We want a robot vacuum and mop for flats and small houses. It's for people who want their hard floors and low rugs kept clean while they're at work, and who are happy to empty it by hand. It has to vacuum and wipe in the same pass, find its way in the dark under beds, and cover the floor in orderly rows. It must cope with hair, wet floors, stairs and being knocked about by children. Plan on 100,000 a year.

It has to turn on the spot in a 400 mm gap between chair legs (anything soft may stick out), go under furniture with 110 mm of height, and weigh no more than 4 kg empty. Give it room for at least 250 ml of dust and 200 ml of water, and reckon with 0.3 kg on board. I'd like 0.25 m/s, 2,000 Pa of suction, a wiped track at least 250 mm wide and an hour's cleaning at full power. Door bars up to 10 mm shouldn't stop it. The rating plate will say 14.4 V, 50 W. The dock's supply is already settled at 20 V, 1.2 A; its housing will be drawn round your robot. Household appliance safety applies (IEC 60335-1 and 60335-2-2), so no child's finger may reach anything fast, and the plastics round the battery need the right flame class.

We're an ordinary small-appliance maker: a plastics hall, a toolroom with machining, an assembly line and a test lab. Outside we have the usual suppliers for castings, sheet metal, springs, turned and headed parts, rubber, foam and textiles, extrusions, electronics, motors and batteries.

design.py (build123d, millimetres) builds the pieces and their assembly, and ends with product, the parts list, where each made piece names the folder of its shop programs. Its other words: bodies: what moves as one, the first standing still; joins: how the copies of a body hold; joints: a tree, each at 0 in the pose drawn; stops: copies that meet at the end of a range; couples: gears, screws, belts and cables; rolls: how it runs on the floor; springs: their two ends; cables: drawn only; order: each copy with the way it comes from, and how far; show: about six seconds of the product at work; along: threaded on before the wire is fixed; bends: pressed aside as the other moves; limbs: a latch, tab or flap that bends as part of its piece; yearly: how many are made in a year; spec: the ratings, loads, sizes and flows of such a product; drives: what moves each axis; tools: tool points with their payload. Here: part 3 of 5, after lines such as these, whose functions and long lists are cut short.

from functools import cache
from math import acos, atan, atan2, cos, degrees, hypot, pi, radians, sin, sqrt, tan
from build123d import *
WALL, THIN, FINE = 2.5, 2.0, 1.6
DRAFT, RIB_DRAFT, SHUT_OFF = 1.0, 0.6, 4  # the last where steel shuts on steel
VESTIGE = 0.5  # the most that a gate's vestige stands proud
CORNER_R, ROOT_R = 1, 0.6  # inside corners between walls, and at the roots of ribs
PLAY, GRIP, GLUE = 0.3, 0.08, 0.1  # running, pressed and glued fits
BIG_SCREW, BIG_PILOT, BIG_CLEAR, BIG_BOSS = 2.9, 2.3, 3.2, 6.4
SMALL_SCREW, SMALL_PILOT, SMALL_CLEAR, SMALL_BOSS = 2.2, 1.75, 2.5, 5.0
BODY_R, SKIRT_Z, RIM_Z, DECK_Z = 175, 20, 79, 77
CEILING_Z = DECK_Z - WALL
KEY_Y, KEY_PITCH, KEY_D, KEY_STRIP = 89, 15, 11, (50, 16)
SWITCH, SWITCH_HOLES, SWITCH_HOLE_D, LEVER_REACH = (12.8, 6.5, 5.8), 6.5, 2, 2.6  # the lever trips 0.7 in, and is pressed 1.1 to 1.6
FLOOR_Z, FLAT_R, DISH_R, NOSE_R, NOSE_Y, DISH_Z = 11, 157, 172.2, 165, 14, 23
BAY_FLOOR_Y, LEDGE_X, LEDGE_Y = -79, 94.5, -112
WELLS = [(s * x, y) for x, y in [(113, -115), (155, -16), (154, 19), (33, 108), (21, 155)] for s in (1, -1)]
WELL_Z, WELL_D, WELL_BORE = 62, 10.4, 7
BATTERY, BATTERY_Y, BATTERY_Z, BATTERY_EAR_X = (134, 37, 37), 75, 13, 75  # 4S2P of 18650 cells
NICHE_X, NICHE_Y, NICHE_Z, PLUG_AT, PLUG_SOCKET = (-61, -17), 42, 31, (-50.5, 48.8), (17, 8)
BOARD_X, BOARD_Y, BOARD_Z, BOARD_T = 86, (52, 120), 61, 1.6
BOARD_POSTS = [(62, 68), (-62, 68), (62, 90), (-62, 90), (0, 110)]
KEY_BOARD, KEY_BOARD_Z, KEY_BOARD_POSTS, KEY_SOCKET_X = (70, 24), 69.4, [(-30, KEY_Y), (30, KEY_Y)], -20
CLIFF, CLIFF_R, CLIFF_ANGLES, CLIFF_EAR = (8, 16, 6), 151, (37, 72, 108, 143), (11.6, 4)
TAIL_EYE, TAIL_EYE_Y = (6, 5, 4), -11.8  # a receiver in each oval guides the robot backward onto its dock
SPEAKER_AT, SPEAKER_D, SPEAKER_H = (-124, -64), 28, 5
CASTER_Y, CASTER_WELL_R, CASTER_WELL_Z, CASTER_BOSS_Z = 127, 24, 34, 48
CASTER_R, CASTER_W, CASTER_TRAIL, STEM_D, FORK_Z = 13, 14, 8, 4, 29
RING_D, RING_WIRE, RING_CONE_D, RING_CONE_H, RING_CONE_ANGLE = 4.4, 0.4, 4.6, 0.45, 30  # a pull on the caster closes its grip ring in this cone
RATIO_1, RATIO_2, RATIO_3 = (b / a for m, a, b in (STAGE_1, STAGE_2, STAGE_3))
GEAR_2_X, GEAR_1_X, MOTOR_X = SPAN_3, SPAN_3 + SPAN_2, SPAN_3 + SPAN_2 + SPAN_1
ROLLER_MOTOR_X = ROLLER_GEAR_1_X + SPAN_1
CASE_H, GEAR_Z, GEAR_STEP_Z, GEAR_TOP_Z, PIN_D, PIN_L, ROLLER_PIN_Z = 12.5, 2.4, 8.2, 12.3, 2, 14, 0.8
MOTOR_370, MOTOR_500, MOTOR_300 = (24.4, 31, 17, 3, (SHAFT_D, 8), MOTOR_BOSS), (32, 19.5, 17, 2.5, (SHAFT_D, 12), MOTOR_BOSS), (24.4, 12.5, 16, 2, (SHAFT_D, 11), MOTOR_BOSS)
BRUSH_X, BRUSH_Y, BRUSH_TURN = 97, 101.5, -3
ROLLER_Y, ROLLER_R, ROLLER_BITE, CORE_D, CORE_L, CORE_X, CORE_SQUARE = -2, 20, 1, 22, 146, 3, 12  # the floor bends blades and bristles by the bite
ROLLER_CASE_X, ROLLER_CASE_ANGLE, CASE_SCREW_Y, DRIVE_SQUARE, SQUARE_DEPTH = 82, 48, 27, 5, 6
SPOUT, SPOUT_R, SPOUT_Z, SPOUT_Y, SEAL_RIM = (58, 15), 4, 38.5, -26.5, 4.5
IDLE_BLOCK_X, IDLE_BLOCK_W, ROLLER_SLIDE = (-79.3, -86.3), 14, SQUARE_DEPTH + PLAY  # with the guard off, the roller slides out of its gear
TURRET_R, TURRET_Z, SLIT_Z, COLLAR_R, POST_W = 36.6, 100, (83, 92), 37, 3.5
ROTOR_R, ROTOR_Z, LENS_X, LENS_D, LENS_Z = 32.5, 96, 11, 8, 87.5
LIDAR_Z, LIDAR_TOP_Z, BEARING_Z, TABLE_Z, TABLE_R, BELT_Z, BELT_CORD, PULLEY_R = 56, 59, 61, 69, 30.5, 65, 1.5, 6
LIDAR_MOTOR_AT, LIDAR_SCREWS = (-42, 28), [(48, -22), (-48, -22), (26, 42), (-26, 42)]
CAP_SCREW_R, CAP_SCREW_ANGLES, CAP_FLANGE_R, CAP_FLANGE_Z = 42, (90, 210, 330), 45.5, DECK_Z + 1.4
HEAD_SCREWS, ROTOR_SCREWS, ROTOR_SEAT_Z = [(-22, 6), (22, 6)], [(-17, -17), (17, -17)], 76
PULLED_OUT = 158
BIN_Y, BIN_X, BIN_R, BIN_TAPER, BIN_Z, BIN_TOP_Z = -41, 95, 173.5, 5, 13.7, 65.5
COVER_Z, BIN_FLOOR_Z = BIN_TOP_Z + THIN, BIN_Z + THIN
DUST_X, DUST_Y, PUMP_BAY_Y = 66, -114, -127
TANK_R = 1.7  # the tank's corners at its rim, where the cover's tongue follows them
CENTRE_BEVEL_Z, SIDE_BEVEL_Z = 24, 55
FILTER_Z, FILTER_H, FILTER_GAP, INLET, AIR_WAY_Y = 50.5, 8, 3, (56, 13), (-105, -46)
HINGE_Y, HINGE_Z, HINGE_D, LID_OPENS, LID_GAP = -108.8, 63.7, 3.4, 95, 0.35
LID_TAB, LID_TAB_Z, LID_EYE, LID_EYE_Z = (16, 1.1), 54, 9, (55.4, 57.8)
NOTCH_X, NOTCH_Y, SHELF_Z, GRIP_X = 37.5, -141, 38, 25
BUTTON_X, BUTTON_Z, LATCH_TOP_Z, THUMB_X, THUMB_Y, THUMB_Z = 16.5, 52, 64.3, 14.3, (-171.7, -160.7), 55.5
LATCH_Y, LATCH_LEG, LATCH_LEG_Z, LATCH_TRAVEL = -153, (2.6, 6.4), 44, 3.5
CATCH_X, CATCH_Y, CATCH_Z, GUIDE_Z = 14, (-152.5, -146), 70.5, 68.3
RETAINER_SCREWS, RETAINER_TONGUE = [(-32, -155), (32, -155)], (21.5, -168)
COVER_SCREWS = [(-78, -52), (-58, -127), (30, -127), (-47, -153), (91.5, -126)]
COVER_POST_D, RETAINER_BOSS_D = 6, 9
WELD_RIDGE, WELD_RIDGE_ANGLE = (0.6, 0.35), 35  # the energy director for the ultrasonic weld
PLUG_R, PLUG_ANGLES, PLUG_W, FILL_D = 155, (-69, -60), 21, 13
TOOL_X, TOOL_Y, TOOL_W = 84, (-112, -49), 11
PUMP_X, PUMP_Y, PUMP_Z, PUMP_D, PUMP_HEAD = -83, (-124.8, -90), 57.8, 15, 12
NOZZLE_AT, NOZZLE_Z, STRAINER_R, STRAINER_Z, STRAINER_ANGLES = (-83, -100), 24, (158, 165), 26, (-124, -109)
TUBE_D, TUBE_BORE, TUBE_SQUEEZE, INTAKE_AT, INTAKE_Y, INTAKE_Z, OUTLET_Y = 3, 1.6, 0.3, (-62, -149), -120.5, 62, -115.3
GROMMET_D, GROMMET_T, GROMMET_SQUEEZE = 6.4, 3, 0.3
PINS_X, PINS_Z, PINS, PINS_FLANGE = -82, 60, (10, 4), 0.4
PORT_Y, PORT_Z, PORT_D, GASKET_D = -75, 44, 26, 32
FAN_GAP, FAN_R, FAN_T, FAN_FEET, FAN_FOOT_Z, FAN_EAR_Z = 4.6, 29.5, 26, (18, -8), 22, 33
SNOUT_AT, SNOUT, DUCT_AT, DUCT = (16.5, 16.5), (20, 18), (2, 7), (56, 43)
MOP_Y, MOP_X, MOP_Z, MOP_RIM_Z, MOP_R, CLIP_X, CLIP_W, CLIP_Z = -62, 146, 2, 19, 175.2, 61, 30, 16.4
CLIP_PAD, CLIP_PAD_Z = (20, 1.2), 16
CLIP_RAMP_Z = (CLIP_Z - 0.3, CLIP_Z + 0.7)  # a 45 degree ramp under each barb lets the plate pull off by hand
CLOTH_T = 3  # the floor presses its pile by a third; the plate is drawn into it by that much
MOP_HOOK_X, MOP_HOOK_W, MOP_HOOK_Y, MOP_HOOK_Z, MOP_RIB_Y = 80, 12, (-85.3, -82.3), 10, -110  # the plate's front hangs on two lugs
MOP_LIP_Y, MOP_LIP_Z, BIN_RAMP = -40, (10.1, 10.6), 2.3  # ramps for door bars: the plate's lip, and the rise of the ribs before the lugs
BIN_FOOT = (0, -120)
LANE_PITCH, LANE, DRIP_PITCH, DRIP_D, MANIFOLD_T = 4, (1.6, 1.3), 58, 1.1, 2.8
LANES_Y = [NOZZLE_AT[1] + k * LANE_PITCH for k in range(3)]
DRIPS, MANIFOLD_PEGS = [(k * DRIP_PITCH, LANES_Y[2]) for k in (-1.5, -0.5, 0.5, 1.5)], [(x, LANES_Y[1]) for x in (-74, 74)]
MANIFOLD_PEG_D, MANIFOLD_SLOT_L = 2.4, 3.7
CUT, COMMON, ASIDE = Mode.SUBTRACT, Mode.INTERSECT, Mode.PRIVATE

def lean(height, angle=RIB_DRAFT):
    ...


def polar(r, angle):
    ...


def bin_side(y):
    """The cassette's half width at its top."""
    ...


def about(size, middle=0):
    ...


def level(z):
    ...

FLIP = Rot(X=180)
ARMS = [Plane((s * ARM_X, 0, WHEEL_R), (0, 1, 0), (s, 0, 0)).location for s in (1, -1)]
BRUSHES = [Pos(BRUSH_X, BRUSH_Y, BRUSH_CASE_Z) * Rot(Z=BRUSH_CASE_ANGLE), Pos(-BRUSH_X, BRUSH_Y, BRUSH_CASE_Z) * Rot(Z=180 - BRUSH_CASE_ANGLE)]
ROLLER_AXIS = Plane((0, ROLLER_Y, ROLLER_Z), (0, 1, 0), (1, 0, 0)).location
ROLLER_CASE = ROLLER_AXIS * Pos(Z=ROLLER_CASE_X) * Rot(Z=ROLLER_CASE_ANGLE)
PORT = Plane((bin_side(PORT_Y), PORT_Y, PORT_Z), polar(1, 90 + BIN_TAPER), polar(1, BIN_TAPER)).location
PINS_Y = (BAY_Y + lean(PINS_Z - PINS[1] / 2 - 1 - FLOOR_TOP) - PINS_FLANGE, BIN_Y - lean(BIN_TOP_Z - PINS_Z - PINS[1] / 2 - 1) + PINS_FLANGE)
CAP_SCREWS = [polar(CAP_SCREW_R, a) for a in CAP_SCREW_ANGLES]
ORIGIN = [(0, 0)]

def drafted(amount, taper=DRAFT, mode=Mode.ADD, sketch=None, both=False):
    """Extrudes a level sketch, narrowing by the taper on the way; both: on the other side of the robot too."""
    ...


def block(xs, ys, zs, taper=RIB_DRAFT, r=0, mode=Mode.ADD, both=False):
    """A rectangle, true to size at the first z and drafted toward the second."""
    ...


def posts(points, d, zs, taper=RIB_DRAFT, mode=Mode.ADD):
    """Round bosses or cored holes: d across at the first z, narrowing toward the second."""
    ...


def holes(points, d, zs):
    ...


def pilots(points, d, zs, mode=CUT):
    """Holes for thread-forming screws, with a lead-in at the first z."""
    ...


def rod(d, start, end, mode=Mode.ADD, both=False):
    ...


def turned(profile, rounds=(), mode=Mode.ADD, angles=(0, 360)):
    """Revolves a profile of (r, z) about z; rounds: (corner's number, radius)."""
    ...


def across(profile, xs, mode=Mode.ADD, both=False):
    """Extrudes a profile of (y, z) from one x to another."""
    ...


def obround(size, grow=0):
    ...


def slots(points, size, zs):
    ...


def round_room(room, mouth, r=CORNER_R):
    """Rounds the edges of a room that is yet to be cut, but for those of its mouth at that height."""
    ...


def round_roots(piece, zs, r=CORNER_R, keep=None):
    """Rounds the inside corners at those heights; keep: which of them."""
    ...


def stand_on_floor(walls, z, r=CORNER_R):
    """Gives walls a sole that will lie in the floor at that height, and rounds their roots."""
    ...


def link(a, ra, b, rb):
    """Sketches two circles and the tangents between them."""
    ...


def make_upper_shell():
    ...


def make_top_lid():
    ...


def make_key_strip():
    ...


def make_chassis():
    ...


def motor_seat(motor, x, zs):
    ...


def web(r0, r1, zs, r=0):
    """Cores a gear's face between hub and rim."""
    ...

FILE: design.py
# Lidar

@cache
def make_turret_cap():
    """Its flange stands on the deck, so that a tread on the turret goes into the shell and not into the lidar."""
    with BuildPart() as cap:
        turned([(0, TURRET_Z), (TURRET_R, TURRET_Z), (COLLAR_R, CAP_FLANGE_Z), (CAP_FLANGE_R - 0.1, CAP_FLANGE_Z), (CAP_FLANGE_R, DECK_Z), (COLLAR_R, DECK_Z), (COLLAR_R - 0.4, CEILING_Z),
                (COLLAR_R - THIN, CEILING_Z), (TURRET_R - THIN, TURRET_Z - THIN), (0, TURRET_Z - THIN)], [(1, 2), (8, 0.6)])
        with PolarLocations(0, 4, 45):  # the slit, between four posts
            block((20, COLLAR_R + 1), about((COLLAR_R - POST_W / 2) * sqrt(2)), SLIT_Z, 0, mode=CUT)
        with PolarLocations(0, 4):  # ribs behind the posts
            block((ROTOR_R + 0.9, TURRET_R - 0.7), about(THIN), (TURRET_Z - 1, SLIT_Z[0] - 2))
        posts(CAP_SCREWS, SMALL_BOSS + 0.3, (DECK_Z, LIDAR_TOP_Z))  # they reach through the deck
        posts(CAP_SCREWS, 2.8, (CAP_FLANGE_Z, LIDAR_TOP_Z + 11), mode=CUT)
        pilots(CAP_SCREWS, SMALL_PILOT, (LIDAR_TOP_Z, LIDAR_TOP_Z + 8))
    return cap.part


INDEX_R, INDEX_TEETH, INDEX_TOOTH, ZERO_TOOTH, COIL_R = 23, 15, 4.8, 2.2, 8
LIDAR_MOTOR = Pos(*LIDAR_MOTOR_AT, LIDAR_Z) * Rot(Z=degrees(atan2(LIDAR_MOTOR_AT[1], LIDAR_MOTOR_AT[0])))


@cache
def make_lidar_base():
    with BuildPart() as base:
        top = LIDAR_TOP_Z
        with BuildSketch(level(LIDAR_Z)):
            Circle(ROTOR_R + 1)
            for point in LIDAR_SCREWS + CAP_SCREWS:
                add(link((0, 0), 16, point, 4))
            add(link((0, 0), 20, LIDAR_MOTOR_AT, 13))
        extrude(amount=top - LIDAR_Z)
        turned([(0, top), (11.7, top), (11.6, BEARING_Z), (9.95, BEARING_Z), (9.88, BEARING_Z + 6.6), (9.5, BEARING_Z + 7), (0, BEARING_Z + 7)])
        posts([polar(9.45, 60 * k) for k in range(6)], 1.18, (BEARING_Z, BEARING_Z + 5.5), 0)  # crush ribs, the seat for bearing 6804
        turned([(0, LIDAR_Z), (9.2, LIDAR_Z), (9.1, BEARING_Z - 2), (7.1, BEARING_Z), (7, BEARING_Z + 4), (COIL_R + GLUE / 2, BEARING_Z + 4), (COIL_R + GLUE / 2, BEARING_Z + 7), (0, BEARING_Z + 7)], mode=CUT)
        block(about(7 - GRIP, INDEX_R), about(4 - GRIP), (LIDAR_Z, top), 0, mode=CUT)
        holes(LIDAR_SCREWS, BIG_CLEAR, (LIDAR_Z, top))
        holes(CAP_SCREWS, SMALL_CLEAR, (LIDAR_Z, top))
        with Locations(LIDAR_MOTOR):
            motor_seat(MOTOR_300, 0, (0, top - LIDAR_Z))
    return base.part


def belt_groove(r):
    """The profile of the groove in which the round belt's middle runs at radius r."""
    return [(r + 1, BELT_Z - 1.4), (r - BELT_CORD / 2, BELT_Z - 0.6), (r - BELT_CORD / 2, BELT_Z + 0.6), (r + 1, BELT_Z + 1.4)]


BELT_R = TABLE_R - 1


@cache
def make_lidar_turntable():
    with BuildPart() as table:
        top, seat = TABLE_Z + THIN, BEARING_Z + 7
        turned([(COIL_R + GLUE / 2, top), (TABLE_R, top), (TABLE_R, BELT_Z + 1.4), *belt_groove(BELT_R)[2:0:-1], (TABLE_R, BELT_Z - 1.4), (TABLE_R, BELT_Z - 3), (TABLE_R - 3, BELT_Z - 3), (TABLE_R - 3.2, TABLE_Z),
                (18.2, TABLE_Z), (18, BEARING_Z), (16.4, BEARING_Z), (16.12, BEARING_Z + 0.4), (16.05, seat), (14.8, seat), (14.8, TABLE_Z), (COIL_R + GLUE / 2, TABLE_Z)],
               [(3, ROOT_R), (4, ROOT_R), (8, CORNER_R), (9, CORNER_R), (15, CORNER_R)])
        posts([polar(16.55, 60 * k) for k in range(6)], 1.18, (seat, seat - 5.5), 0)  # crush ribs, the seat for bearing 6804
        for k in range(INDEX_TEETH):  # the one narrow tooth passes the sensor as the laser looks straight ahead
            with Locations(Rot(Z=k * 360 / INDEX_TEETH)):
                block(about(1.3, INDEX_R), about(INDEX_TOOTH if k else ZERO_TOOTH), (TABLE_Z, BEARING_Z + 1))
        posts(HEAD_SCREWS + ROTOR_SCREWS, SMALL_BOSS, (top, ROTOR_SEAT_Z))
        round_roots(table, [TABLE_Z], ROOT_R, lambda edge: edge.geom_type == GeomType.LINE)
        round_roots(table, [top], ROOT_R)
        pilots(HEAD_SCREWS + ROTOR_SCREWS, SMALL_PILOT, (ROTOR_SEAT_Z, TABLE_Z + 1.2))
    return table.part


@cache
def make_lidar_pulley():
    with BuildPart() as pulley:
        rim = PULLEY_R + 1
        turned([(0.98, BELT_Z - 3), (rim, BELT_Z - 3), *belt_groove(PULLEY_R), (rim, BELT_Z + 3), (0.98, BELT_Z + 3)])
        web(2.4, 4.2, (BELT_Z + 3, BELT_Z - 1.4))
    return pulley.part


def lenses(reach=40):
    for x in about(2 * LENS_X):
        rod(LENS_D, (x, ROTOR_R - 6.5, LENS_Z), (x, reach, LENS_Z))


@cache
def make_lidar_cover():
    with BuildPart() as ports:
        lenses()
    with BuildPart() as cover:
        turned([(TABLE_R + 0.2, TABLE_Z), (ROTOR_R, TABLE_Z), (ROTOR_R - 0.45, ROTOR_Z), (0, ROTOR_Z), (0, ROTOR_Z - FINE), (TABLE_R - 0.25, ROTOR_Z - FINE)], [(2, 1.5), (5, FINE / 2)])
        posts(ROTOR_SCREWS, 8.6, (ROTOR_Z - 1, ROTOR_SEAT_Z))  # screw wells
        posts(ROTOR_SCREWS, 5.6, (ROTOR_Z, ROTOR_SEAT_Z + FINE), mode=CUT)
        holes(ROTOR_SCREWS, SMALL_CLEAR, (ROTOR_SEAT_Z, ROTOR_SEAT_Z + FINE))
        add(ports.part, mode=CUT)
    return cover.part


# The cassette

LATCH_LEG_X = (BUTTON_X - 0.2 - LATCH_LEG[0], BUTTON_X - 0.2)


def bin_plan(z, inset=0, xs=(-120, 120), ys=(-200, 0), r=0):
    """Sketches the cassette's outline, or the part of it that lies between xs and ys."""
    side = [(bin_side(y) - inset, y) for y in (BIN_Y - inset, -190)]
    with BuildSketch(level(z)) as plan:
        Polygon(*side[::-1], *((-x, y) for x, y in side), align=None)
        with Locations(Rot(Z=90)):
            Circle(BIN_R - inset, mode=COMMON)
        fillet(plan.vertices(), 4 - inset)
        with Locations((sum(xs) / 2, sum(ys) / 2)):
            Rectangle(xs[1] - xs[0], ys[1] - ys[0], mode=COMMON)
    return plan.sketch


def bevel(top, xs, inset=0, both=False):
    """Cuts the lower front edge away at 45 degrees from that height."""
    top += inset * sqrt(2)
    across([(BIN_Y + 5, top + 5), (BIN_Y - top, 0), (BIN_Y + 5, 0)], xs, CUT, both)


def button_window(reach=3):
    with BuildPart() as window:
        block(about(2 * (BUTTON_X + 0.6)), (-BIN_R - reach, -BIN_R + 5), (BIN_TOP_Z + 1, BUTTON_Z - LATCH_TRAVEL - 0.5))
    return window.part


def bin_ports(reach=4):
    """The dust inlet and the pump's contacts in front, the air outlet at the side, the recesses for the mop's clips behind."""
    with BuildPart() as front:
        with BuildSketch(Plane.XZ.offset(-BIN_Y + THIN + 0.6)):
            with Locations((0, SPOUT_Z)):
                RectangleRounded(*INLET, 3)
            with Locations((PINS_X, PINS_Z)):
                Rectangle(PINS[0] - GRIP, PINS[1] - GRIP)
        extrude(amount=-reach)
    with BuildPart() as side:
        with Locations(PORT):
            posts(ORIGIN, PORT_D, (-THIN - 0.7, reach), 0)
    with BuildPart() as rear:
        block(about(CLIP_W - 4, CLIP_X), (-BIN_R - reach, -140), (CLIP_Z - 0.1, MOP_RIM_Z + 0.2), 0, both=True)
        holes(ORIGIN, 2 * (BIN_R - 1.3), (BIN_Z, BIN_TOP_Z))
    return front.part, side.part, rear.part


def tank_plan(z, inset=0):
    """Sketches the water tank, between the dust room, the pump's room and the latch's pocket."""
    wall = THIN + inset
    with BuildSketch(level(z)) as plan:
        add(bin_plan(0, wall, ys=(-200, DUST_Y - wall)))
        with Locations((0, NOTCH_Y + wall)):
            Rectangle(2 * (NOTCH_X + wall), 60, align=(Align.CENTER, Align.MAX), mode=CUT)
        with Locations((-DUST_X - WALL + wall, PUMP_BAY_Y - wall)):
            Rectangle(60, 60, align=(Align.MAX, Align.MIN), mode=CUT)
        bends = [(s * (NOTCH_X + wall), NOTCH_Y + wall) for s in (1, -1)] + [(-DUST_X - WALL + wall, PUMP_BAY_Y - wall)]
        nooks = [(s * (NOTCH_X + wall), -BIN_R) for s in (1, -1)] + [(x, DUST_Y) for x in (-DUST_X, BIN_X)] + [(-bin_side(PUMP_BAY_Y), PUMP_BAY_Y)]
        for points, r in ((nooks, TANK_R - inset), (bends, CORNER_R + wall)):
            fillet([plan.vertices().sort_by_distance(at)[0] for at in points], r)
    return plan.sketch


def grommet_plan(grow=0):
    """Sketches the U of the notch through which the intake tube leaves the tank, about the tube's axis."""
    with BuildSketch() as plan:
        Circle(GROMMET_D / 2 + grow)
        Rectangle(GROMMET_D + 2 * grow, BIN_TOP_Z - INTAKE_Z + grow, align=(Align.CENTER, Align.MIN))
    return plan.sketch


GROMMET_AT = Plane((-DUST_X - WALL + (THIN - GROMMET_T) / 2, INTAKE_Y, INTAKE_Z), (0, 1, 0), (1, 0, 0)).location


@cache
def make_tube_grommet():
    """Notch, cover and tube each squeeze it by 0.3."""
    with BuildPart() as grommet:
        extrude(grommet_plan(GROMMET_SQUEEZE), GROMMET_T)
        holes(ORIGIN, TUBE_D - GROMMET_SQUEEZE, (0, GROMMET_T))
    return grommet.part


def mop_lug_rooms(reach=10):
    """The room over the toes of the cassette's lugs, which is open to the front."""
    with BuildPart() as rooms:
        block(about(MOP_HOOK_W + 2, MOP_HOOK_X), (MOP_HOOK_Y[0], MOP_HOOK_Y[0] + reach), (MOP_HOOK_Z, BIN_Z), 0, both=True)
    return rooms.part


@cache
def make_cassette_body():
    depth, beside, seat, shelf = BIN_FLOOR_Z - BIN_TOP_Z, DUST_X + WALL, BIN_TOP_Z - THIN, SHELF_Z + 1
    notch, stop = (about(2 * NOTCH_X), (-200, NOTCH_Y)), LATCH_TOP_Z - THIN - LATCH_TRAVEL
    with BuildPart() as dust:
        block(about(2 * DUST_X), (DUST_Y, BIN_Y - THIN), (BIN_TOP_Z, BIN_FLOOR_Z))
        bevel(CENTRE_BEVEL_Z, about(200), THIN)
        for y in (-62, -78, -100):  # ledges for the filter
            block((DUST_X - 2 * FILTER_GAP, DUST_X + 0.5), about(1.2, y), (FILTER_Z, BIN_Z + 1), -RIB_DRAFT, mode=CUT, both=True)
        round_room(dust, BIN_TOP_Z)
    with BuildPart() as sides:  # the air passage on the right, the pump's room on the left
        drafted(depth, RIB_DRAFT, sketch=bin_plan(BIN_TOP_Z, THIN, (beside, 120), (DUST_Y, 0)))
        drafted(depth, RIB_DRAFT, sketch=bin_plan(BIN_TOP_Z, THIN, (-120, -beside), (PUMP_BAY_Y, 0)))
        bevel(SIDE_BEVEL_Z, about(240), THIN)
        posts(COVER_SCREWS[:1], COVER_POST_D, (seat, BIN_Z + 1), -1.5, CUT)
        for y in (PUMP_Y[0] + 6, PUMP_Y[1] - 5):  # the pump's cradle
            block((PUMP_X - 9.5, -beside + 0.5), about(1.2, y), (PUMP_Z, BIN_Z + 1), -RIB_DRAFT, mode=CUT)
        round_room(sides, BIN_TOP_Z)
    with BuildPart() as tank:
        drafted(depth, RIB_DRAFT, sketch=tank_plan(BIN_TOP_Z))
        posts(COVER_SCREWS[1:], COVER_POST_D, (seat, BIN_Z + 1), -1.5, CUT)
        round_room(tank, BIN_TOP_Z)
    with BuildPart() as pocket:  # the latch's, with the channels for its legs; their tops stop it
        drafted(SHELF_Z + THIN - BIN_TOP_Z, RIB_DRAFT, sketch=bin_plan(BIN_TOP_Z, THIN, *notch))
        block((LATCH_LEG_X[0] - 0.5, LATCH_LEG_X[1] + 2.3), about(LATCH_LEG[1] + 4, LATCH_Y), (stop, shelf), -RIB_DRAFT, mode=CUT, both=True)
        posts(RETAINER_SCREWS, 5.4, (seat, shelf), -RIB_DRAFT, CUT)
        round_room(pocket, BIN_TOP_Z)
    with BuildPart() as grip:  # for the fingers, under the pocket
        drafted(SHELF_Z - BIN_Z, RIB_DRAFT, sketch=bin_plan(BIN_Z, WALL, *notch))
        round_room(grip, BIN_Z)
    with BuildPart() as body:
        drafted(BIN_Z - BIN_TOP_Z, RIB_DRAFT, sketch=bin_plan(BIN_TOP_Z))
        bevel(CENTRE_BEVEL_Z, about(240))
        with BuildPart(mode=ASIDE) as flanks:
            block((beside - 0.3, 120), (-120, 0), (SIDE_BEVEL_Z + 5, 0), -RIB_DRAFT, both=True)
            across([(BIN_Y + 5, SIDE_BEVEL_Z + 5), (BIN_Y - SIDE_BEVEL_Z, 0), (BIN_Y + 5, 0)], about(260), COMMON)
        add(flanks.part, mode=CUT)
        add([dust.part, sides.part, tank.part, pocket.part, grip.part], mode=CUT)
        block(about(2 * GRIP_X), (-BIN_R - 3, -BIN_R + 8), (BIN_Z, SHELF_Z - 1.5), mode=CUT)
        add(button_window(), mode=CUT)
        block((LATCH_LEG_X[0] - 2, LATCH_LEG_X[1] + 0.2), about(LATCH_LEG[1] + 0.2, LATCH_Y), (stop, SHELF_Z + THIN), mode=CUT, both=True)
        posts([(0, LATCH_Y)], 4.4, (shelf, shelf + 5), 3)
        # the screw posts are cored from below
        posts(COVER_SCREWS, 3.8, (seat - 10, BIN_Z), -1.5, CUT)
        posts(RETAINER_SCREWS, 3, (seat - 10, SHELF_Z), -RIB_DRAFT, CUT)
        pilots(COVER_SCREWS + RETAINER_SCREWS, SMALL_PILOT, (seat, seat - 8))
        # the way for clean air, the seats of the lid's pins and the bead for its catch
        block((DUST_X - 1, beside + 1), AIR_WAY_Y, (BIN_TOP_Z, FILTER_Z + FILTER_H - 0.5), mode=CUT)
        block((DUST_X - 1, beside + 1), about(HINGE_D + 0.2, HINGE_Y), (BIN_TOP_Z, HINGE_Z), 0, mode=CUT, both=True)
        rod(HINGE_D + 0.2, (DUST_X - 1, HINGE_Y, HINGE_Z), (beside + 1, HINGE_Y, HINGE_Z), CUT, True)
        low, high = LID_EYE_Z
        across([(BIN_Y - 0.2, low - 0.25), (BIN_Y + 0.7, low + 0.8), (BIN_Y + 0.7, low + 1.1), (BIN_Y - 0.2, high)], about(LID_EYE - 1))
        # the pump's seat, the notch for its intake's grommet, and the nozzle that feeds the manifold
        block(about(PUMP_D, PUMP_X), (PUMP_Y[0], PUMP_Y[0] + PUMP_HEAD), (PUMP_Z - PUMP_D / 2, BIN_TOP_Z), 0, mode=CUT)
        rod(PUMP_D, (PUMP_X, PUMP_Y[1] - 9, PUMP_Z), (PUMP_X, PUMP_Y[1], PUMP_Z), CUT)
        extrude(GROMMET_AT * grommet_plan(), GROMMET_T, mode=CUT)
        posts([NOZZLE_AT], TUBE_D + 2.8, (BIN_Z + 1, NOZZLE_Z), DRAFT)
        pilots([NOZZLE_AT], TUBE_D - TUBE_SQUEEZE, (NOZZLE_Z, NOZZLE_Z - 3))
        posts([NOZZLE_AT], TUBE_BORE, (NOZZLE_Z - 3, BIN_Z), mode=CUT)
        add(bin_ports(), mode=CUT)
        # pegs for the manifold, and the lugs that carry the mop plate's front
        posts(MANIFOLD_PEGS, MANIFOLD_PEG_D, (BIN_Z, BIN_Z - THIN), 3)
        with BuildPart():
            block(about(MOP_HOOK_W, MOP_HOOK_X), (MOP_HOOK_Y[0] - THIN, MOP_HOOK_Y[1]), (BIN_Z, MOP_HOOK_Z - THIN), DRAFT, both=True)
            add(mop_lug_rooms(), mode=CUT)
        posts([BIN_FOOT], 4.4, (BIN_Z, MOP_HOOK_Z - THIN), 2)  # with the lugs, a foot to stand on clear of the manifold
        # ribs that lead a door bar under the lugs, beside the plate's hooks, and under the foot
        side, foot, root = MOP_HOOK_X + MOP_HOOK_W / 2, MOP_HOOK_Z - THIN, BIN_Z + PLAY
        rear, front, toe = MOP_HOOK_Y[0] - THIN, MOP_HOOK_Y[1], BIN_FOOT[1] + 2
        across([(rear, root), (rear, foot), (front, foot), (front + BIN_RAMP, foot + BIN_RAMP), (front + BIN_RAMP, root + BIN_RAMP), (front, root)], (side - PLAY, side + FINE), both=True)
        across([(toe - 2, root), (toe - 2, foot), (toe, foot), (toe + root - foot, root)], about(FINE))
    return body.part


@cache
def make_water_manifold():
    """Glued under the cassette, it halves the pump's flow twice in closed lanes of equal length, and meters it through four like holes."""
    feed, middle, last = LANES_Y
    with BuildPart() as manifold:
        block(about(3 * DRIP_PITCH + 6), (feed - 3, last + 3), (BIN_Z, BIN_Z - MANIFOLD_T), DRAFT, 2)
        with BuildSketch(level(BIN_Z)):
            runs = [(NOZZLE_AT, (0, feed)), ((0, feed), (0, middle)), ((-DRIP_PITCH, middle), (DRIP_PITCH, middle)),
                    *(((x, middle), (x, last)) for x in about(2 * DRIP_PITCH)), DRIPS[:2], DRIPS[2:]]
            for (x0, y0), (x1, y1) in runs:
                with Locations(((x0 + x1) / 2, (y0 + y1) / 2)):
                    obround((x1 - x0 + LANE[0], y1 - y0 + LANE[0]))
            with Locations(NOZZLE_AT):
                Circle(1.3)
        extrude(amount=-LANE[1], mode=CUT)
        posts(DRIPS, 3, (BIN_Z - MANIFOLD_T, BIN_Z - MANIFOLD_T - 1.2), 15)
        holes(DRIPS, DRIP_D, (BIN_Z, BIN_Z - MANIFOLD_T - 1.2))
        holes(MANIFOLD_PEGS[:1], MANIFOLD_PEG_D + GLUE, (BIN_Z, BIN_Z - MANIFOLD_T))  # the peg by the nozzle places it, the far one only clocks it
        slots(MANIFOLD_PEGS[1:], (MANIFOLD_SLOT_L, MANIFOLD_PEG_D + GLUE), (BIN_Z, BIN_Z - MANIFOLD_T))
    return manifold.part


def plug_plan(z, grow=0):
    with BuildSketch(level(z)) as plan:
        with BuildLine(mode=ASIDE) as path:
            CenterArc((0, 0), PLUG_R, PLUG_ANGLES[0], PLUG_ANGLES[1] - PLUG_ANGLES[0])
        SlotArc(path.line.edge(), PLUG_W + 2 * grow)
    return plan.sketch


def retainer_plan(z, grow=0):
    with BuildSketch(level(z)) as plan:
        x, y = RETAINER_SCREWS[1]
        with Locations((0, y)):
            obround((2 * x + 10, 10), grow)
        with Locations((0, (y + RETAINER_TONGUE[1]) / 2)):
            RectangleRounded(2 * (RETAINER_TONGUE[0] + grow), y - RETAINER_TONGUE[1] + 2 * grow, 2)
    return plan.sketch


def lid_plan(z, grow=0):
    with BuildSketch(level(z)) as plan:
        with Locations((0, HINGE_Y + 12 - 2 * grow)):
            Rectangle(2 * (DUST_X + 1.2 + grow), BIN_Y - HINGE_Y - 12 + 3 * grow, align=(Align.CENTER, Align.MIN))
        with Locations((0, HINGE_Y - KNUCKLE_R - grow)):
            Rectangle(2 * (DUST_X - 0.4 + grow), 20, align=(Align.CENTER, Align.MIN))
    return plan.sketch


KNUCKLE_R = COVER_Z - HINGE_Z
FILLER, TETHER = polar(PLUG_R, PLUG_ANGLES[1]), polar(PLUG_R, PLUG_ANGLES[0])
PLUG_SEAT_Z = COVER_Z - 1.5

@cache
def make_cassette_cover():
    with BuildPart() as cover:
        drafted(THIN, sketch=bin_plan(BIN_TOP_Z))
        fillet(cover.edges().group_by(Axis.Z)[-1], 1.2)
        posts(COVER_SCREWS, 7.4, (BIN_TOP_Z, BIN_TOP_Z - THIN), DRAFT)
        drafted(-1.5, 0, sketch=plug_plan(BIN_TOP_Z, 1.6))
        posts([FILLER], FILL_D + 3.6, (BIN_TOP_Z, BIN_TOP_Z - 5), DRAFT)
        block(about(TOOL_W + 3.6, TOOL_X), (TOOL_Y[0] - 1.6, TOOL_Y[1] + 1.6), (BIN_TOP_Z, BIN_TOP_Z - 1.6), 0, 4)
        with BuildSketch(level(BIN_TOP_Z)):  # the tongue that locates the cover in the tank
            add(tank_plan(0, GLUE))
            add(tank_plan(0, 1.2), mode=CUT)
            with Locations((-DUST_X, INTAKE_Y)):
                Rectangle(4, GROMMET_D + 2, mode=CUT)
        extrude(amount=-1.8)
        # the ridges that melt into the tank's rim and into the screw posts that stand in the water; drawn as moulded
        wide, high = WELD_RIDGE
        with BuildSketch(level(BIN_TOP_Z)):
            add(tank_plan(0, -(THIN + wide) / 2))
            add(tank_plan(0, -(THIN - wide) / 2), mode=CUT)
        drafted(-high, WELD_RIDGE_ANGLE)
        with BuildSketch(level(BIN_TOP_Z - THIN)):
            with Locations(*COVER_SCREWS[1:]):
                Circle(2.2 + wide / 2)
                Circle(2.2 - wide / 2, mode=CUT)
        drafted(-high, WELD_RIDGE_ANGLE)
        block((DUST_X, DUST_X + WALL), (AIR_WAY_Y[0] + 0.1, AIR_WAY_Y[1] - 0.1), (BIN_TOP_Z, BIN_TOP_Z - 1.4), 0)  # the lid's seat over the air's way
        drafted(-1.5, 0, CUT, plug_plan(COVER_Z, 0.2))
        block(about(TOOL_W, TOOL_X), TOOL_Y, (COVER_Z, BIN_TOP_Z), 0, 2.4, CUT)
        posts([(TOOL_X, sum(TOOL_Y) / 2)], 3, (BIN_TOP_Z, BIN_TOP_Z - VESTIGE), 30, CUT)  # clears the vestige of the tool's gate
        drafted(THIN, 0, CUT, lid_plan(BIN_TOP_Z, LID_GAP))
        drafted(THIN, 0, CUT, retainer_plan(BIN_TOP_Z, 0.2))
        block(about(2 * CATCH_X + 1), (CATCH_Y[0] - 1, NOTCH_Y - 0.5), (BIN_TOP_Z, COVER_Z), 0, mode=CUT)
        holes([FILLER], FILL_D, (BIN_TOP_Z - 5, COVER_Z))
        holes([TETHER], 4, (BIN_TOP_Z - 5, COVER_Z))
        posts(COVER_SCREWS, 4.8, (COVER_Z, COVER_Z - 2.4), DRAFT, CUT)
        holes(COVER_SCREWS, SMALL_CLEAR, (BIN_TOP_Z - THIN, COVER_Z))
        posts([polar(PLUG_R, PLUG_ANGLES[1] + 4)], 6, (COVER_Z, COVER_Z - 1.1), 30, CUT)  # for a nail under the plug
    return cover.part


@cache
def make_dust_lid():
    with BuildPart() as lid:
        drafted(THIN, 0, sketch=lid_plan(BIN_TOP_Z))
        width = DUST_X - 0.4
        block(about(2 * width), (HINGE_Y - KNUCKLE_R, HINGE_Y), (BIN_TOP_Z, COVER_Z), 0, mode=CUT)
        with BuildSketch(Plane.YZ):  # the knuckle
            with Locations((HINGE_Y, HINGE_Z)):
                Circle(KNUCKLE_R)
                Rectangle(KNUCKLE_R, KNUCKLE_R, align=(Align.MAX, Align.MIN), mode=COMMON)
                Rectangle(HINGE_D / 2 + 0.1, THIN, align=(Align.MIN, Align.MIN))
        extrude(amount=width, both=True)
        rod(HINGE_D, (width - 3, HINGE_Y, HINGE_Z), (DUST_X + WALL - 0.1, HINGE_Y, HINGE_Z), both=True)
        for y in (-52, -78, -103):  # ribs that hold the filter down
            block(about(2 * DUST_X - 8), about(1.3, y), (BIN_TOP_Z, FILTER_Z + FILTER_H + 0.1))
        block(about(2 * DUST_X - 8), (HINGE_Y + 2, BIN_Y - 5), (COVER_Z, COVER_Z - 0.3), 0, 3, CUT)  # the label's field
        face = BIN_Y + 0.1  # the catch, which hangs over the cassette's front wall
        block(about(LID_TAB[0]), (BIN_Y - 1, face + LID_TAB[1]), (BIN_TOP_Z, COVER_Z), 0)
        block(about(LID_TAB[0]), (face, face + LID_TAB[1]), (BIN_TOP_Z, LID_TAB_Z))
        block(about(LID_EYE), (BIN_Y, BIN_Y + 2), LID_EYE_Z, 0, mode=CUT)
    return lid.part


HINGE_SEAL = (2 * DUST_X - 2, 3, 2)


@cache
def make_hinge_seal():
    """Foam on the dust room's rear wall, which the lid's knuckle squeezes by 0.6."""
    with BuildPart() as seal:
        block(about(HINGE_SEAL[0]), about(HINGE_SEAL[1]), (0, HINGE_SEAL[2]), 0)
    return seal.part


FLAP, FLAP_ROOT = (INLET[0] + 4, INLET[1] + 7, 0.5), 5


@cache
def make_inlet_flap():
    with BuildPart() as flap:
        block(about(FLAP[0]), about(FLAP[1]), (0, FLAP[2]), 0, 2)
    return flap.part


@cache
def make_fill_plug():
    with BuildPart() as plug:
        drafted(1.8, 0, sketch=plug_plan(PLUG_SEAT_Z))
        fillet(plug.edges().group_by(Axis.Z)[-1], 0.6)
        with Locations(FILLER):
            r, low = FILL_D / 2 + 0.3, BIN_TOP_Z - 5
            turned([(r - 2.2, PLUG_SEAT_Z), (r, PLUG_SEAT_Z), (r, low + 0.8), (r - 0.7, low), (r - 2, low)])
        posts([TETHER], 4.3, (PLUG_SEAT_Z, PLUG_SEAT_Z - 3), 0)
        holes([TETHER], 1.5, (PLUG_SEAT_Z - 4, COVER_Z + 1))  # the tank breathes through it
    return plug.part


@cache
def make_cleaning_tool():
    """A comb for the roller, kept in the cassette's cover."""
    with BuildPart() as tool:
        length = TOOL_Y[1] - TOOL_Y[0]
        block(about(TOOL_W + 0.06), about(length + 0.06), (0, THIN), 0, 2.43)
        with Locations(*((TOOL_W / 2, -length / 2 + 6 + 3 * k) for k in range(7))):
            block(about(9), about(1.4), (0, THIN), 0, mode=CUT)
        holes([(0, length / 2 - 6)], 4, (0, THIN))
    return tool.part


def thumb_room():
    """The hollow in the button, on whose slope the thumb presses."""
    with BuildPart() as room:
        across([(-BIN_R - 2, THUMB_Z), (THUMB_Y[0], THUMB_Z), (THUMB_Y[1], LATCH_TOP_Z), (-BIN_R - 2, LATCH_TOP_Z)], about(2 * THUMB_X + 2))
        block(about(2 * THUMB_X), (-200, 0), (LATCH_TOP_Z, THUMB_Z), mode=COMMON)
    return room.part


@cache
def make_latch():
    """It slides straight down, so that a pull on the cassette can't release it."""
    with BuildPart() as latch:
        under = LATCH_TOP_Z - THIN
        with BuildSketch(level(LATCH_TOP_Z)):
            with Locations(Rot(Z=90)):
                Circle(BIN_R - 0.1)
            with Locations((0, CATCH_Y[1])):
                Rectangle(2 * BUTTON_X, 40, align=(Align.CENTER, Align.MAX), mode=COMMON)
        drafted(BUTTON_Z - LATCH_TOP_Z, RIB_DRAFT)
        add(thumb_room(), mode=CUT)
        across([(THUMB_Y[0] + 0.6, BUTTON_Z), (THUMB_Y[0] + 0.7, THUMB_Z - THIN), (THUMB_Y[1] + 0.7, under), (NOTCH_Y, under), (NOTCH_Y, BUTTON_Z)], about(2 * BUTTON_X + 2), CUT)
        block(LATCH_LEG_X, about(LATCH_LEG[1], LATCH_Y), (under, LATCH_LEG_Z), both=True)
        with BuildPart(mode=ASIDE) as hook:  # its ramp faces the bay
            across([(CATCH_Y[0], LATCH_TOP_Z), (CATCH_Y[0] + 0.1, CATCH_Z), (CATCH_Y[0] + 1.2, CATCH_Z), (CATCH_Y[1] - 1.5, COVER_Z), (CATCH_Y[1] - 1.4, LATCH_TOP_Z)], about(2 * CATCH_X + 2))
            block(about(2 * CATCH_X), (-160, -140), (LATCH_TOP_Z, CATCH_Z + 1), mode=COMMON)
        add(hook.part)
        block((3.5, CATCH_X - 1.6), (CATCH_Y[0] + 1.6, CATCH_Y[1] - 3), (under, COVER_Z - 0.5), DRAFT, mode=CUT, both=True)
        posts([(0, LATCH_Y)], 3.6, (under, under - 2.5), 5)
    return latch.part


@cache
def make_latch_retainer():
    with BuildPart() as retainer:
        drafted(THIN, 0, sketch=retainer_plan(BIN_TOP_Z))
        posts(RETAINER_SCREWS, RETAINER_BOSS_D, (BIN_TOP_Z, BIN_TOP_Z - THIN), DRAFT)
        block(about(20), about(FINE, CATCH_Y[0] - 2.5), (BIN_TOP_Z, LATCH_TOP_Z), DRAFT)  # the latch's upper stop
        block(about(2 * CATCH_X + 1), (CATCH_Y[0] - 0.5, NOTCH_Y), (BIN_TOP_Z, COVER_Z), 0, mode=CUT)
        posts(RETAINER_SCREWS, 4.8, (COVER_Z, COVER_Z - 2.4), DRAFT, CUT)
        holes(RETAINER_SCREWS, SMALL_CLEAR, (BIN_TOP_Z - THIN, COVER_Z))
    return retainer.part


def mop_plan(z, grow=0):
    with BuildSketch(level(z)) as plan:
        with Locations(Rot(Z=90)):
            Circle(MOP_R)
        with Locations((0, MOP_Y + grow)):
            Rectangle(2 * (MOP_X + grow), 200, align=(Align.CENTER, Align.MAX), mode=COMMON)
        fillet(plan.vertices(), 6)
    return plan.sketch


def clip_barbs(zs, radii):
    """The two sectors of the mop plate's rim that catch the cassette."""
    with BuildPart() as barbs:
        turned([(r, z) for r, z in zip(radii, zs)], angles=(-180, 0))
        block(about(CLIP_W - 6, CLIP_X), (-200, -100), (0, RIM_Z), 0, mode=COMMON, both=True)
    return barbs.part


def clip_windows():
    """The room under the barbs, which is open to the floor; its free sides lean for the mould's shut-off."""
    inner, (foot, top) = MOP_R - THIN, CLIP_RAMP_Z
    with BuildPart() as windows:
        turned([(inner - 1.4 - lean(top - MOP_Z, SHUT_OFF), MOP_Z), (inner + 0.25, MOP_Z), (inner + 0.1, foot), (inner - 0.9, top), (inner - 1.4, top)], angles=(-180, 0))
        block(about(CLIP_W - 6, CLIP_X), (-200, -100), (top + 0.5, MOP_Z), -SHUT_OFF, mode=COMMON, both=True)
    return windows.part


def mop_hook_windows():
    """The room under the toes of the plate's hooks, which is open to the floor; its sides lean likewise."""
    toe, face = MOP_HOOK_Z + 0.1, MOP_HOOK_Y[1] + PLAY
    with BuildPart() as windows:
        block(about(MOP_HOOK_W - 1.6, MOP_HOOK_X), (MOP_HOOK_Y[0] - 0.2, face), (toe, MOP_Z), -SHUT_OFF, both=True)
    return windows.part


@cache
def make_mop_plate():
    top, inner = MOP_Z + THIN, MOP_R - THIN
    with BuildPart() as plate:
        drafted(MOP_RIM_Z - MOP_Z, sketch=mop_plan(MOP_Z))
        turned([(0, top), (inner - lean(MOP_RIM_Z - top), top), (inner, MOP_RIM_Z), (0, MOP_RIM_Z)], [(1, CORNER_R)], CUT)  # a rim stays at the rear
        block((MOP_X - 8, BODY_R), (-200, 0), (top, MOP_RIM_Z), -DRAFT, mode=CUT, both=True)
        for x in about(CLIP_W + 1.5, CLIP_X):  # slits that free the clips
            block(about(1.5, x), (-200, -100), (top + 2, MOP_RIM_Z + 1), -DRAFT, mode=CUT, both=True)
        add(clip_barbs((CLIP_Z - 0.5, CLIP_Z - 0.5, CLIP_Z + 1.1, MOP_RIM_Z - 0.2, MOP_RIM_Z - 0.2), (inner + 0.6, inner - 0.8, inner - 0.8, inner + 0.2, inner + 0.6)))
        add(clip_windows(), mode=CUT)
        with BuildPart():  # a thumb pad on each clip
            for x in about(2 * CLIP_X):
                with Locations(Rot(Z=-degrees(acos(x / MOP_R))) * Pos(MOP_R - 1)):
                    across([(-CLIP_PAD[0] / 2, MOP_Z), (CLIP_PAD[0] / 2, MOP_Z), (CLIP_PAD[0] / 2 - 1, CLIP_PAD_Z - 3), (CLIP_PAD[0] / 2 - 4, CLIP_PAD_Z), (4 - CLIP_PAD[0] / 2, CLIP_PAD_Z), (1 - CLIP_PAD[0] / 2, CLIP_PAD_Z - 3)], (-1, 4))
            turned([(inner + 0.8, MOP_Z), (MOP_R + CLIP_PAD[1], MOP_Z), (MOP_R + CLIP_PAD[1] - 0.3, CLIP_PAD_Z - 2), (MOP_R - 0.4, CLIP_PAD_Z + 0.5), (inner + 0.8, CLIP_PAD_Z + 0.5)], mode=COMMON)
        with BuildPart() as ribs:
            # the ribs that bear on the cassette, and pegs in its posts, tapered so that they swing in
            block(about(2 * 88), about(FINE, MOP_RIB_Y), (top, BIN_Z))
            for x, y in ((46, -160), (86, -142)):
                block(about(FINE, x), (y, MOP_RIB_Y), (top, BIN_Z - 0.1), both=True)
            posts(COVER_SCREWS[1:3], 5.8, (top, BIN_Z))
            # the wings' ribs
            for y in (MOP_Y - 6, -92):
                block((LEDGE_X + 4, MOP_X - 8), about(FINE, y), (top, FLOOR_Z - 2), both=True)
            for x, y in ((MOP_X - 8, -101), (LEDGE_X + 4, -135)):
                block(about(FINE, x), (y, MOP_Y - 6 + FINE / 2), (top, FLOOR_Z - 1.5), both=True)
            stand_on_floor(ribs, top, ROOT_R)
            block(about(2 * BODY_R), (-200, 0), (top, MOP_Z), 0, mode=CUT)
        posts(COVER_SCREWS[1:3], 5.8 - 2 * lean(BIN_Z - top), (BIN_Z, BIN_Z + 4), 10)
        posts(COVER_SCREWS[1:3], 2.6, (BIN_Z + 4, top), mode=CUT)
        # holes under the manifold's drips, and the hooks that hang on the cassette's lugs
        holes(DRIPS, 5, (MOP_Z, top))
        block(about(MOP_HOOK_W - 2, MOP_HOOK_X), (MOP_HOOK_Y[0] + PLAY, MOP_HOOK_Y[1] + PLAY + THIN), (top, MOP_HOOK_Z + THIN), both=True)
        add(mop_hook_windows(), mode=CUT)
        # the lip that leads a door bar under the plate
        low, high = MOP_LIP_Z
        slope = (low - MOP_Z) / (MOP_LIP_Y - MOP_Y)
        across([(MOP_Y - 2, MOP_Z), (MOP_Y, MOP_Z), (MOP_LIP_Y, low), (MOP_LIP_Y, high), (MOP_Y + (high - top) / slope, high), (MOP_Y, top), (MOP_Y - 2, top)], about(2 * MOP_X - 12))
    return plate.part


@cache
def make_mop_cloth():
    with BuildPart() as cloth:
        extrude(mop_plan(0, 2), CLOTH_T)
    return cloth.part


# Boards, bare

def main_board_plan():
    with BuildSketch() as plan:
        with Locations((0, sum(BOARD_Y) / 2)):
            RectangleRounded(2 * BOARD_X, BOARD_Y[1] - BOARD_Y[0], 2)
        with Locations(*WELLS[6:8]):
            Circle(WELL_D / 2 + 1, mode=CUT)
        with Locations(*BOARD_POSTS):
            Circle(1.35, mode=CUT)
    return plan.sketch


@cache
def make_main_board():
    with BuildPart() as board:
        extrude(main_board_plan(), BOARD_T)
    return board.part


@cache
def make_key_board():
    with BuildPart() as board:
        block(about(KEY_BOARD[0]), about(KEY_BOARD[1]), (0, BOARD_T), 0, 2)
        holes([(x, 0) for x, y in KEY_BOARD_POSTS], 2.7, (0, BOARD_T))
    return board.part


# Bought parts, to their catalogue sizes

@cache
def screw(d, length, tapping=True):
    head, high = {2.9: (5.5, 2.4), 2.2: (4.2, 1.8), 1.8: (3.4, 1.4), 2: (4, 1.6), 2.5: (5, 2.1), 3: (5.6, 2.4)}[d]
    point = (0.8 * d, 0.1 * d) if tapping else (0.12 * d, 0.38 * d)
    with BuildPart() as part:
        turned([(0, -length), (point[1], -length), (d / 2, point[0] - length), (d / 2, 0), (head / 2, 0), (head / 2, high), (0, high)], [(5, high * 0.55)])
        with BuildSketch(level(high)):
            Rectangle(d, 0.22 * d)
            Rectangle(0.22 * d, d)
        extrude(amount=-0.5 * high, mode=CUT)
    return part.part


@cache
def dowel(d, length):
    with BuildPart() as part:
        turned([(0, 0), (d / 2 - 0.2, 0), (d / 2, 0.2), (d / 2, length - 0.2), (d / 2 - 0.2, length), (0, length)])
    return part.part


@cache
def ring(bore, outside, width, edge=0):
    with BuildPart() as part:
        turned([(bore / 2, 0), (outside / 2, 0), (outside / 2, width), (bore / 2, width)])
        if edge:
            chamfer(part.edges().filter_by(GeomType.CIRCLE).group_by(SortBy.RADIUS)[-1], edge)
    return part.part


@cache
def make_grip_ring():
    with BuildPart() as clip:
        with BuildSketch(Plane.XZ):
            with Locations(((RING_D - RING_WIRE) / 2, 0)):
                Circle(RING_WIRE / 2)
        revolve(revolution_arc=290)
    return clip.part


@cache
def motor_can(motor, encoder=False):
    d, length, spacing, thread, (shaft_d, _), (boss_d, boss_h) = motor
    with BuildPart() as can:
        turned([(0, -length), (d / 2, -length), (d / 2, 0), (boss_d / 2, 0), (boss_d / 2, boss_h), (0, boss_h)], [(1, 0.8), (2, 0.8)])
        if encoder:  # the Hall board and its plug
            posts(ORIGIN, d - 2, (-length, -length - FINE), 0)
            block((-4, 4), (7.2, 10.2), (-length - FINE, -length - 5), 0)
        else:
            for x in about(d - 7):
                block(about(0.6, x), about(2.4), (-length, -length - 2), 0)
        holes(ORIGIN, shaft_d + 0.06, (boss_h, -length - (FINE if encoder else -2)))
        holes([(0, y) for y in about(spacing)], thread, (0, -4))
    return can.part


@cache
def motor_shaft(motor, encoder=False):
    length, (d, reach) = motor[1], motor[4]
    with BuildPart() as shaft:
        posts(ORIGIN, d, (reach, -length + (-5.5 if encoder else 2.2)), 0)
        if encoder:  # the eight-pole magnet
            posts(ORIGIN, 13, (-length - 2.6, -length - 5.2), 0)
    return shaft.part


@cache
def make_fan_housing():
    with BuildPart() as fan:
        xs, ys = about(SNOUT[0], SNOUT_AT[0]), about(SNOUT[1], SNOUT_AT[1])
        posts(ORIGIN, 2 * FAN_R, (0, FAN_T - 8), 0)
        fillet(fan.edges().filter_by(GeomType.CIRCLE), 3)
        block((0, xs[1] + 1.5), (0, ys[1] + 1.5), (0, FAN_T - 8), 0, 3)
        block((xs[0] - 1.5, xs[1] + 1.5), (ys[0] - 1.5, ys[1] + 1.5), (0, FAN_T), 0, 3)
        block(xs, ys, (FAN_T, FAN_T + 3), 0, 2)
        posts(ORIGIN, 30, (FAN_T - 8, FAN_T - 2), 0)  # the motor, under its driver board
        block((-20, 6), (-17, 6), (FAN_T - 2, FAN_T - 0.4), 0, 2)
        foot = FAN_FOOT_Z - PORT_Z
        for x in FAN_FEET:
            block(about(8, x), (foot, foot + THIN), (FAN_T - 12, FAN_EAR_Z + 4), 0)
            rod(BIG_CLEAR, (x, foot, FAN_EAR_Z), (x, foot + THIN, FAN_EAR_Z), CUT)
        holes(ORIGIN, 2 * FAN_R - 3.6, (1.8, FAN_T - 9.8))
        holes(ORIGIN, PORT_D, (0, 2))
        block((xs[0] + 1.2, xs[1] - 1.2), (ys[0] + 1.2, ys[1] - 1.2), (1.8, FAN_T + 3), 0, 1, CUT)
        holes(ORIGIN, 3.06, (FAN_T - 10, FAN_T - 3))
    return fan.part


@cache
def make_fan_impeller():
    with BuildPart() as impeller:
        back = FAN_T - 10.4
        posts(ORIGIN, 52, (back, back - 1.2), 0)
        posts(ORIGIN, 10, (back - 1, back - 7), 20)
        posts(ORIGIN, 3, (back, FAN_T - 3.2), 0)
        with PolarLocations(17, 9):
            with Locations(Rot(Z=50)):
                block(about(19), about(1), (back - 1, 3), 0)
    return impeller.part


@cache
def make_lidar_belt():
    with BuildPart() as belt:
        path = link((0, 0), BELT_R, LIDAR_MOTOR_AT, PULLEY_R).outer_wire().moved(Pos(Z=BELT_Z))
        with BuildSketch(Plane(path @ 0, z_dir=path % 0)):
            Circle(BELT_CORD / 2)
        sweep(path=path)
    return belt.part


@cache
def make_laser_head():
    with BuildPart() as head:
        block(about(34), (-6, 20), (ROTOR_SEAT_Z, ROTOR_Z - 3), 0, 2)
        block(about(51), about(7, HEAD_SCREWS[0][1]), (ROTOR_SEAT_Z, ROTOR_SEAT_Z + FINE), 0, 2)
        for x in about(2 * LENS_X):
            rod(LENS_D - 0.6, (x, 19, LENS_Z), (x, 25.8, LENS_Z))
        holes(HEAD_SCREWS, SMALL_CLEAR, (ROTOR_SEAT_Z, ROTOR_SEAT_Z + FINE))
    return head.part


@cache
def make_link_coil():
    """A flat power coil round the diode of the optical link."""
    with BuildPart() as coil_:
        posts(ORIGIN, 2 * COIL_R, (0, 3), 0)
        turned([(2, 3), (3.5, 3), (3.5, 2), (2, 2)], mode=CUT)
    return coil_.part


@cache
def make_index_sensor():
    with BuildPart() as sensor:
        block(about(7), about(4), (0, 8.5), 0)
        block(about(2.8), about(4), (4, 8.5), 0, mode=CUT)
    return sensor.part


@cache
def make_switch_body():
    with BuildPart() as body:
        block(about(SWITCH[0]), about(SWITCH[1]), about(SWITCH[2]), 0)
        for x in (-5, 0, 5):
            block(about(0.9, x), (-SWITCH[1] / 2, -SWITCH[1] / 2 - 2), about(0.5), 0)
        holes([(x, -1) for x in about(SWITCH_HOLES)], SWITCH_HOLE_D, about(SWITCH[2]))
    return body.part


@cache
def make_switch_lever():
    with BuildPart() as lever:
        x, y = SWITCH[0] / 2, SWITCH[1] / 2
        with BuildSketch():
            Polygon((-x + 0.5, y), (-x + 2, y), (-x + 2, y + 0.4), (x, y + LEVER_REACH - 0.3), (x, y + LEVER_REACH), (-x + 0.5, y + 0.4), align=None)
        extrude(amount=1.8, both=True)
    return lever.part


@cache
def make_cliff_sensor():
    with BuildPart() as sensor:
        block(about(CLIFF[0]), about(CLIFF[1]), (0, CLIFF[2]), 0)
        posts([(0, -3.2), (0, 3.2)], 3.4, (0, -1.6), 10)
        ear, z = CLIFF_EAR
        block(about(5.4), (0, ear + 2.7), (z, z + FINE), 0, 1)
        holes([(0, ear)], SMALL_CLEAR, (z, z + FINE))
    return sensor.part


def infrared(reach, size, eyes, pegs):
    """A sensor that looks along +x, on a foot with one screw and two peg holes."""
    with BuildPart() as sensor:
        block((pegs[0] - 2.2, reach - 2), about(7), (0, FINE), 0, 1)
        block((reach - 7, reach), about(size[0]), (0, size[1]), 0, 1)
        for y, z in eyes:
            rod(4.6, (reach, y, z), (reach + 1, y, z))
        holes(ORIGIN, SMALL_CLEAR, (0, FINE))
        holes([(x, 0) for x in pegs], SWITCH_HOLE_D, (0, FINE))
    return sensor.part


@cache
def make_tail_receiver():
    with BuildPart() as receiver:
        block(about(TAIL_EYE[0]), about(TAIL_EYE[1]), (0, -TAIL_EYE[2]), 0, 0.5)
    return receiver.part


@cache
def make_battery():
    with BuildPart() as pack:
        with BuildSketch(Plane.YZ):
            with Locations((0, BATTERY[2] / 2)):
                RectangleRounded(BATTERY[1], BATTERY[2], 9)
        extrude(amount=BATTERY[0] / 2, both=True)
    return pack.part


@cache
def make_speaker():
    with BuildPart() as speaker:
        turned([(0, 0), (SPEAKER_D / 2, 0), (SPEAKER_D / 2, SPEAKER_H), (SPEAKER_D / 2 - 1.5, SPEAKER_H), (5, SPEAKER_H - 1.6), (0, SPEAKER_H - 0.8)])
    return speaker.part


@cache
def pin_block(pins):
    """One half of the two-pole spring connector, with a flange that bears on its wall; its face is z = 0."""
    with BuildPart() as half:
        block(about(PINS[0]), about(PINS[1]), (0, -4), 0)
        block(about(PINS[0] + 2), about(PINS[1] + 2), (0, -PINS_FLANGE), 0)
        if pins:
            posts([(-2.5, 0), (2.5, 0)], 1.5, (0, PINS_Y[0] - PINS_Y[1]), 0)
    return half.part


@cache
def make_battery_socket():
    with BuildPart() as socket_:
        block(about(PLUG_SOCKET[0]), about(PLUG_SOCKET[1]), (-4, 6), 0)
        block(about(PLUG_SOCKET[0] + 2), about(PLUG_SOCKET[1] + 2), (-1, 0), 0)
        block(about(PLUG_SOCKET[0] - 2), about(PLUG_SOCKET[1] - 2), (-4, 2), 0, mode=CUT)
    return socket_.part


@cache
def make_battery_plug():
    with BuildPart() as plug:
        block(about(PLUG_SOCKET[0] - 1.96), about(PLUG_SOCKET[1] - 1.96), (-9, 2), 0)
    return plug.part


def filter_plan(grow):
    return about(2 * (DUST_X - FILTER_GAP + grow)), (DUST_Y + FILTER_GAP - grow, BIN_Y - THIN - FILTER_GAP + grow)


@cache
def make_filter():
    with BuildPart() as cartridge:
        xs, ys = filter_plan(0)
        top, step = FILTER_Z + FILTER_H, 6
        block(xs, ys, (FILTER_Z, top), 0, 2)
        block(about(16), about(1, ys[1] - 1.5), (top, top + 5), 0)  # the tab that it is lifted by
        with BuildSketch(Plane.XZ.offset(-ys[1] + 3)):
            with GridLocations(step, 1, 20, 1):
                Polygon((-step / 2 + 0.3, top), (0, top - 5), (step / 2 - 0.3, top), align=None)
        extrude(amount=ys[1] - ys[0] - 6, mode=CUT)
    return cartridge.part


@cache
def make_filter_rim():
    """Foam, 4 wide, which the dust room's walls squeeze to 3."""
    with BuildPart() as rim:
        zs = (FILTER_Z + 1, FILTER_Z + FILTER_H - 1.5)
        block(*filter_plan(4), zs, 0, 2)
        block(*filter_plan(0), zs, 0, 2, CUT)
    return rim.part


@cache
def make_pump():
    with BuildPart() as pump:
        neck = PUMP_Y[0] + PUMP_HEAD
        block(about(PUMP_D, PUMP_X), (PUMP_Y[0], neck), about(PUMP_D, PUMP_Z), 0)
        rod(PUMP_D, (PUMP_X, neck, PUMP_Z), (PUMP_X, PUMP_Y[1], PUMP_Z))
        for d, mode in ((TUBE_BORE + TUBE_SQUEEZE, Mode.ADD), (1, CUT)):  # its nipples
            rod(d, (PUMP_X, INTAKE_Y, INTAKE_Z), (PUMP_X + 12, INTAKE_Y, INTAKE_Z), mode)
            rod(d, (PUMP_X, OUTLET_Y, PUMP_Z), (PUMP_X, OUTLET_Y, PUMP_Z - 12), mode)
        rod(3, (PUMP_X, INTAKE_Y, INTAKE_Z), (PUMP_X, OUTLET_Y, PUMP_Z), CUT)
    return pump.part


@cache
def make_strainer():
    with BuildPart() as strainer:
        turned([(STRAINER_R[0], BIN_FLOOR_Z), (STRAINER_R[1], BIN_FLOOR_Z), (STRAINER_R[1], STRAINER_Z), (STRAINER_R[0], STRAINER_Z)], angles=STRAINER_ANGLES)
        for k in range(7):
            turned([(STRAINER_R[0] + 1.5, BIN_FLOOR_Z + 1), (STRAINER_R[1] + 1, BIN_FLOOR_Z + 1), (STRAINER_R[1] + 1, STRAINER_Z - 4), (STRAINER_R[0] + 1.5, STRAINER_Z - 4)],
                   mode=CUT, angles=(STRAINER_ANGLES[0] + 0.7 + 2 * k, STRAINER_ANGLES[0] + 2.3 + 2 * k))
        holes([INTAKE_AT], TUBE_D - TUBE_SQUEEZE, (STRAINER_Z, STRAINER_Z - 5))
    return strainer.part


def tube(*corners):
    with BuildPart() as hose:
        with BuildLine() as path:
            FilletPolyline(*corners, radius=3 * TUBE_D)
        with BuildSketch(Plane(corners[0], z_dir=Vector(corners[1]) - Vector(corners[0]))):
            Circle(TUBE_D / 2)
            Circle(TUBE_BORE / 2, mode=CUT)
        sweep(path=path.line)
    return hose.part


@cache
def make_intake_tube():
    rise = (-DUST_X + 20, INTAKE_Y)
    return tube((*INTAKE_AT, STRAINER_Z - 3), (*INTAKE_AT, STRAINER_Z + 10), (*rise, INTAKE_Z - 19), (*rise, INTAKE_Z), (PUMP_X + 8, INTAKE_Y, INTAKE_Z))


@cache
def make_delivery_tube():
    return tube((PUMP_X, OUTLET_Y, PUMP_Z - 8), (PUMP_X, OUTLET_Y, PUMP_Z - 17), (*NOZZLE_AT, NOZZLE_Z + 5), (*NOZZLE_AT, NOZZLE_Z - 3))


# Where the copies stand

OUT = Pos(0, -PULLED_OUT, 0)
TRAINS = ARMS + BRUSHES
TURNS = (0, 0, 0, BRUSH_TURN)
OUTPUTS = [place * Rot(Z=turn) for place, turn in zip(TRAINS, TURNS)]
PINIONS = [place * Pos(MOTOR_X) * Rot(Z=-turn * RATIO_1 * RATIO_2 * RATIO_3) for place, turn in zip(TRAINS, TURNS)] + [ROLLER_CASE * Pos(ROLLER_MOTOR_X)]
COVERS = [place * Pos(Z=CASE_H) for place in TRAINS + [ROLLER_CASE]]
BRUSH_MOTORS = [place * Pos(MOTOR_X, 0, FINE) * FLIP for place in COVERS[2:4]]
ROLLER = ROLLER_AXIS * Pos(Z=CORE_X) * Rot(Z=ROLLER_CASE_ANGLE)
IDLE_END = ROLLER_AXIS * Pos(Z=IDLE_BLOCK_X[0]) * Rot(Y=180)
CASTER = Pos(0, CASTER_Y)
CASTER_AXLE = Plane((0, CASTER_Y - CASTER_TRAIL, CASTER_R), (0, 1, 0), (1, 0, 0)).location
FLAP_AT = Plane((0, BIN_Y - THIN - lean(BIN_TOP_Z - SPOUT_Z) - 0.03, SPOUT_Z + 1.5), (1, 0, 0), (0, -1, 0)).location * Rot(X=-RIB_DRAFT)


def at(points, z, turn=Rot()):
    return [Pos(x, y, z) * turn for x, y in points]


if __name__ == "__main__":
    big, long_big, small = screw(BIG_SCREW, 9.5), screw(BIG_SCREW, 13), screw(SMALL_SCREW, 6.5)
    assembly = Compound(children=[
        Location() * make_chassis(),  # Chassis-1
        Location() * make_upper_shell(),  # Upper shell-1
        Location() * make_top_lid(),  # Top lid-1
        Pos(0, KEY_Y, DECK_Z) * make_key_strip(),  # Key strip-1
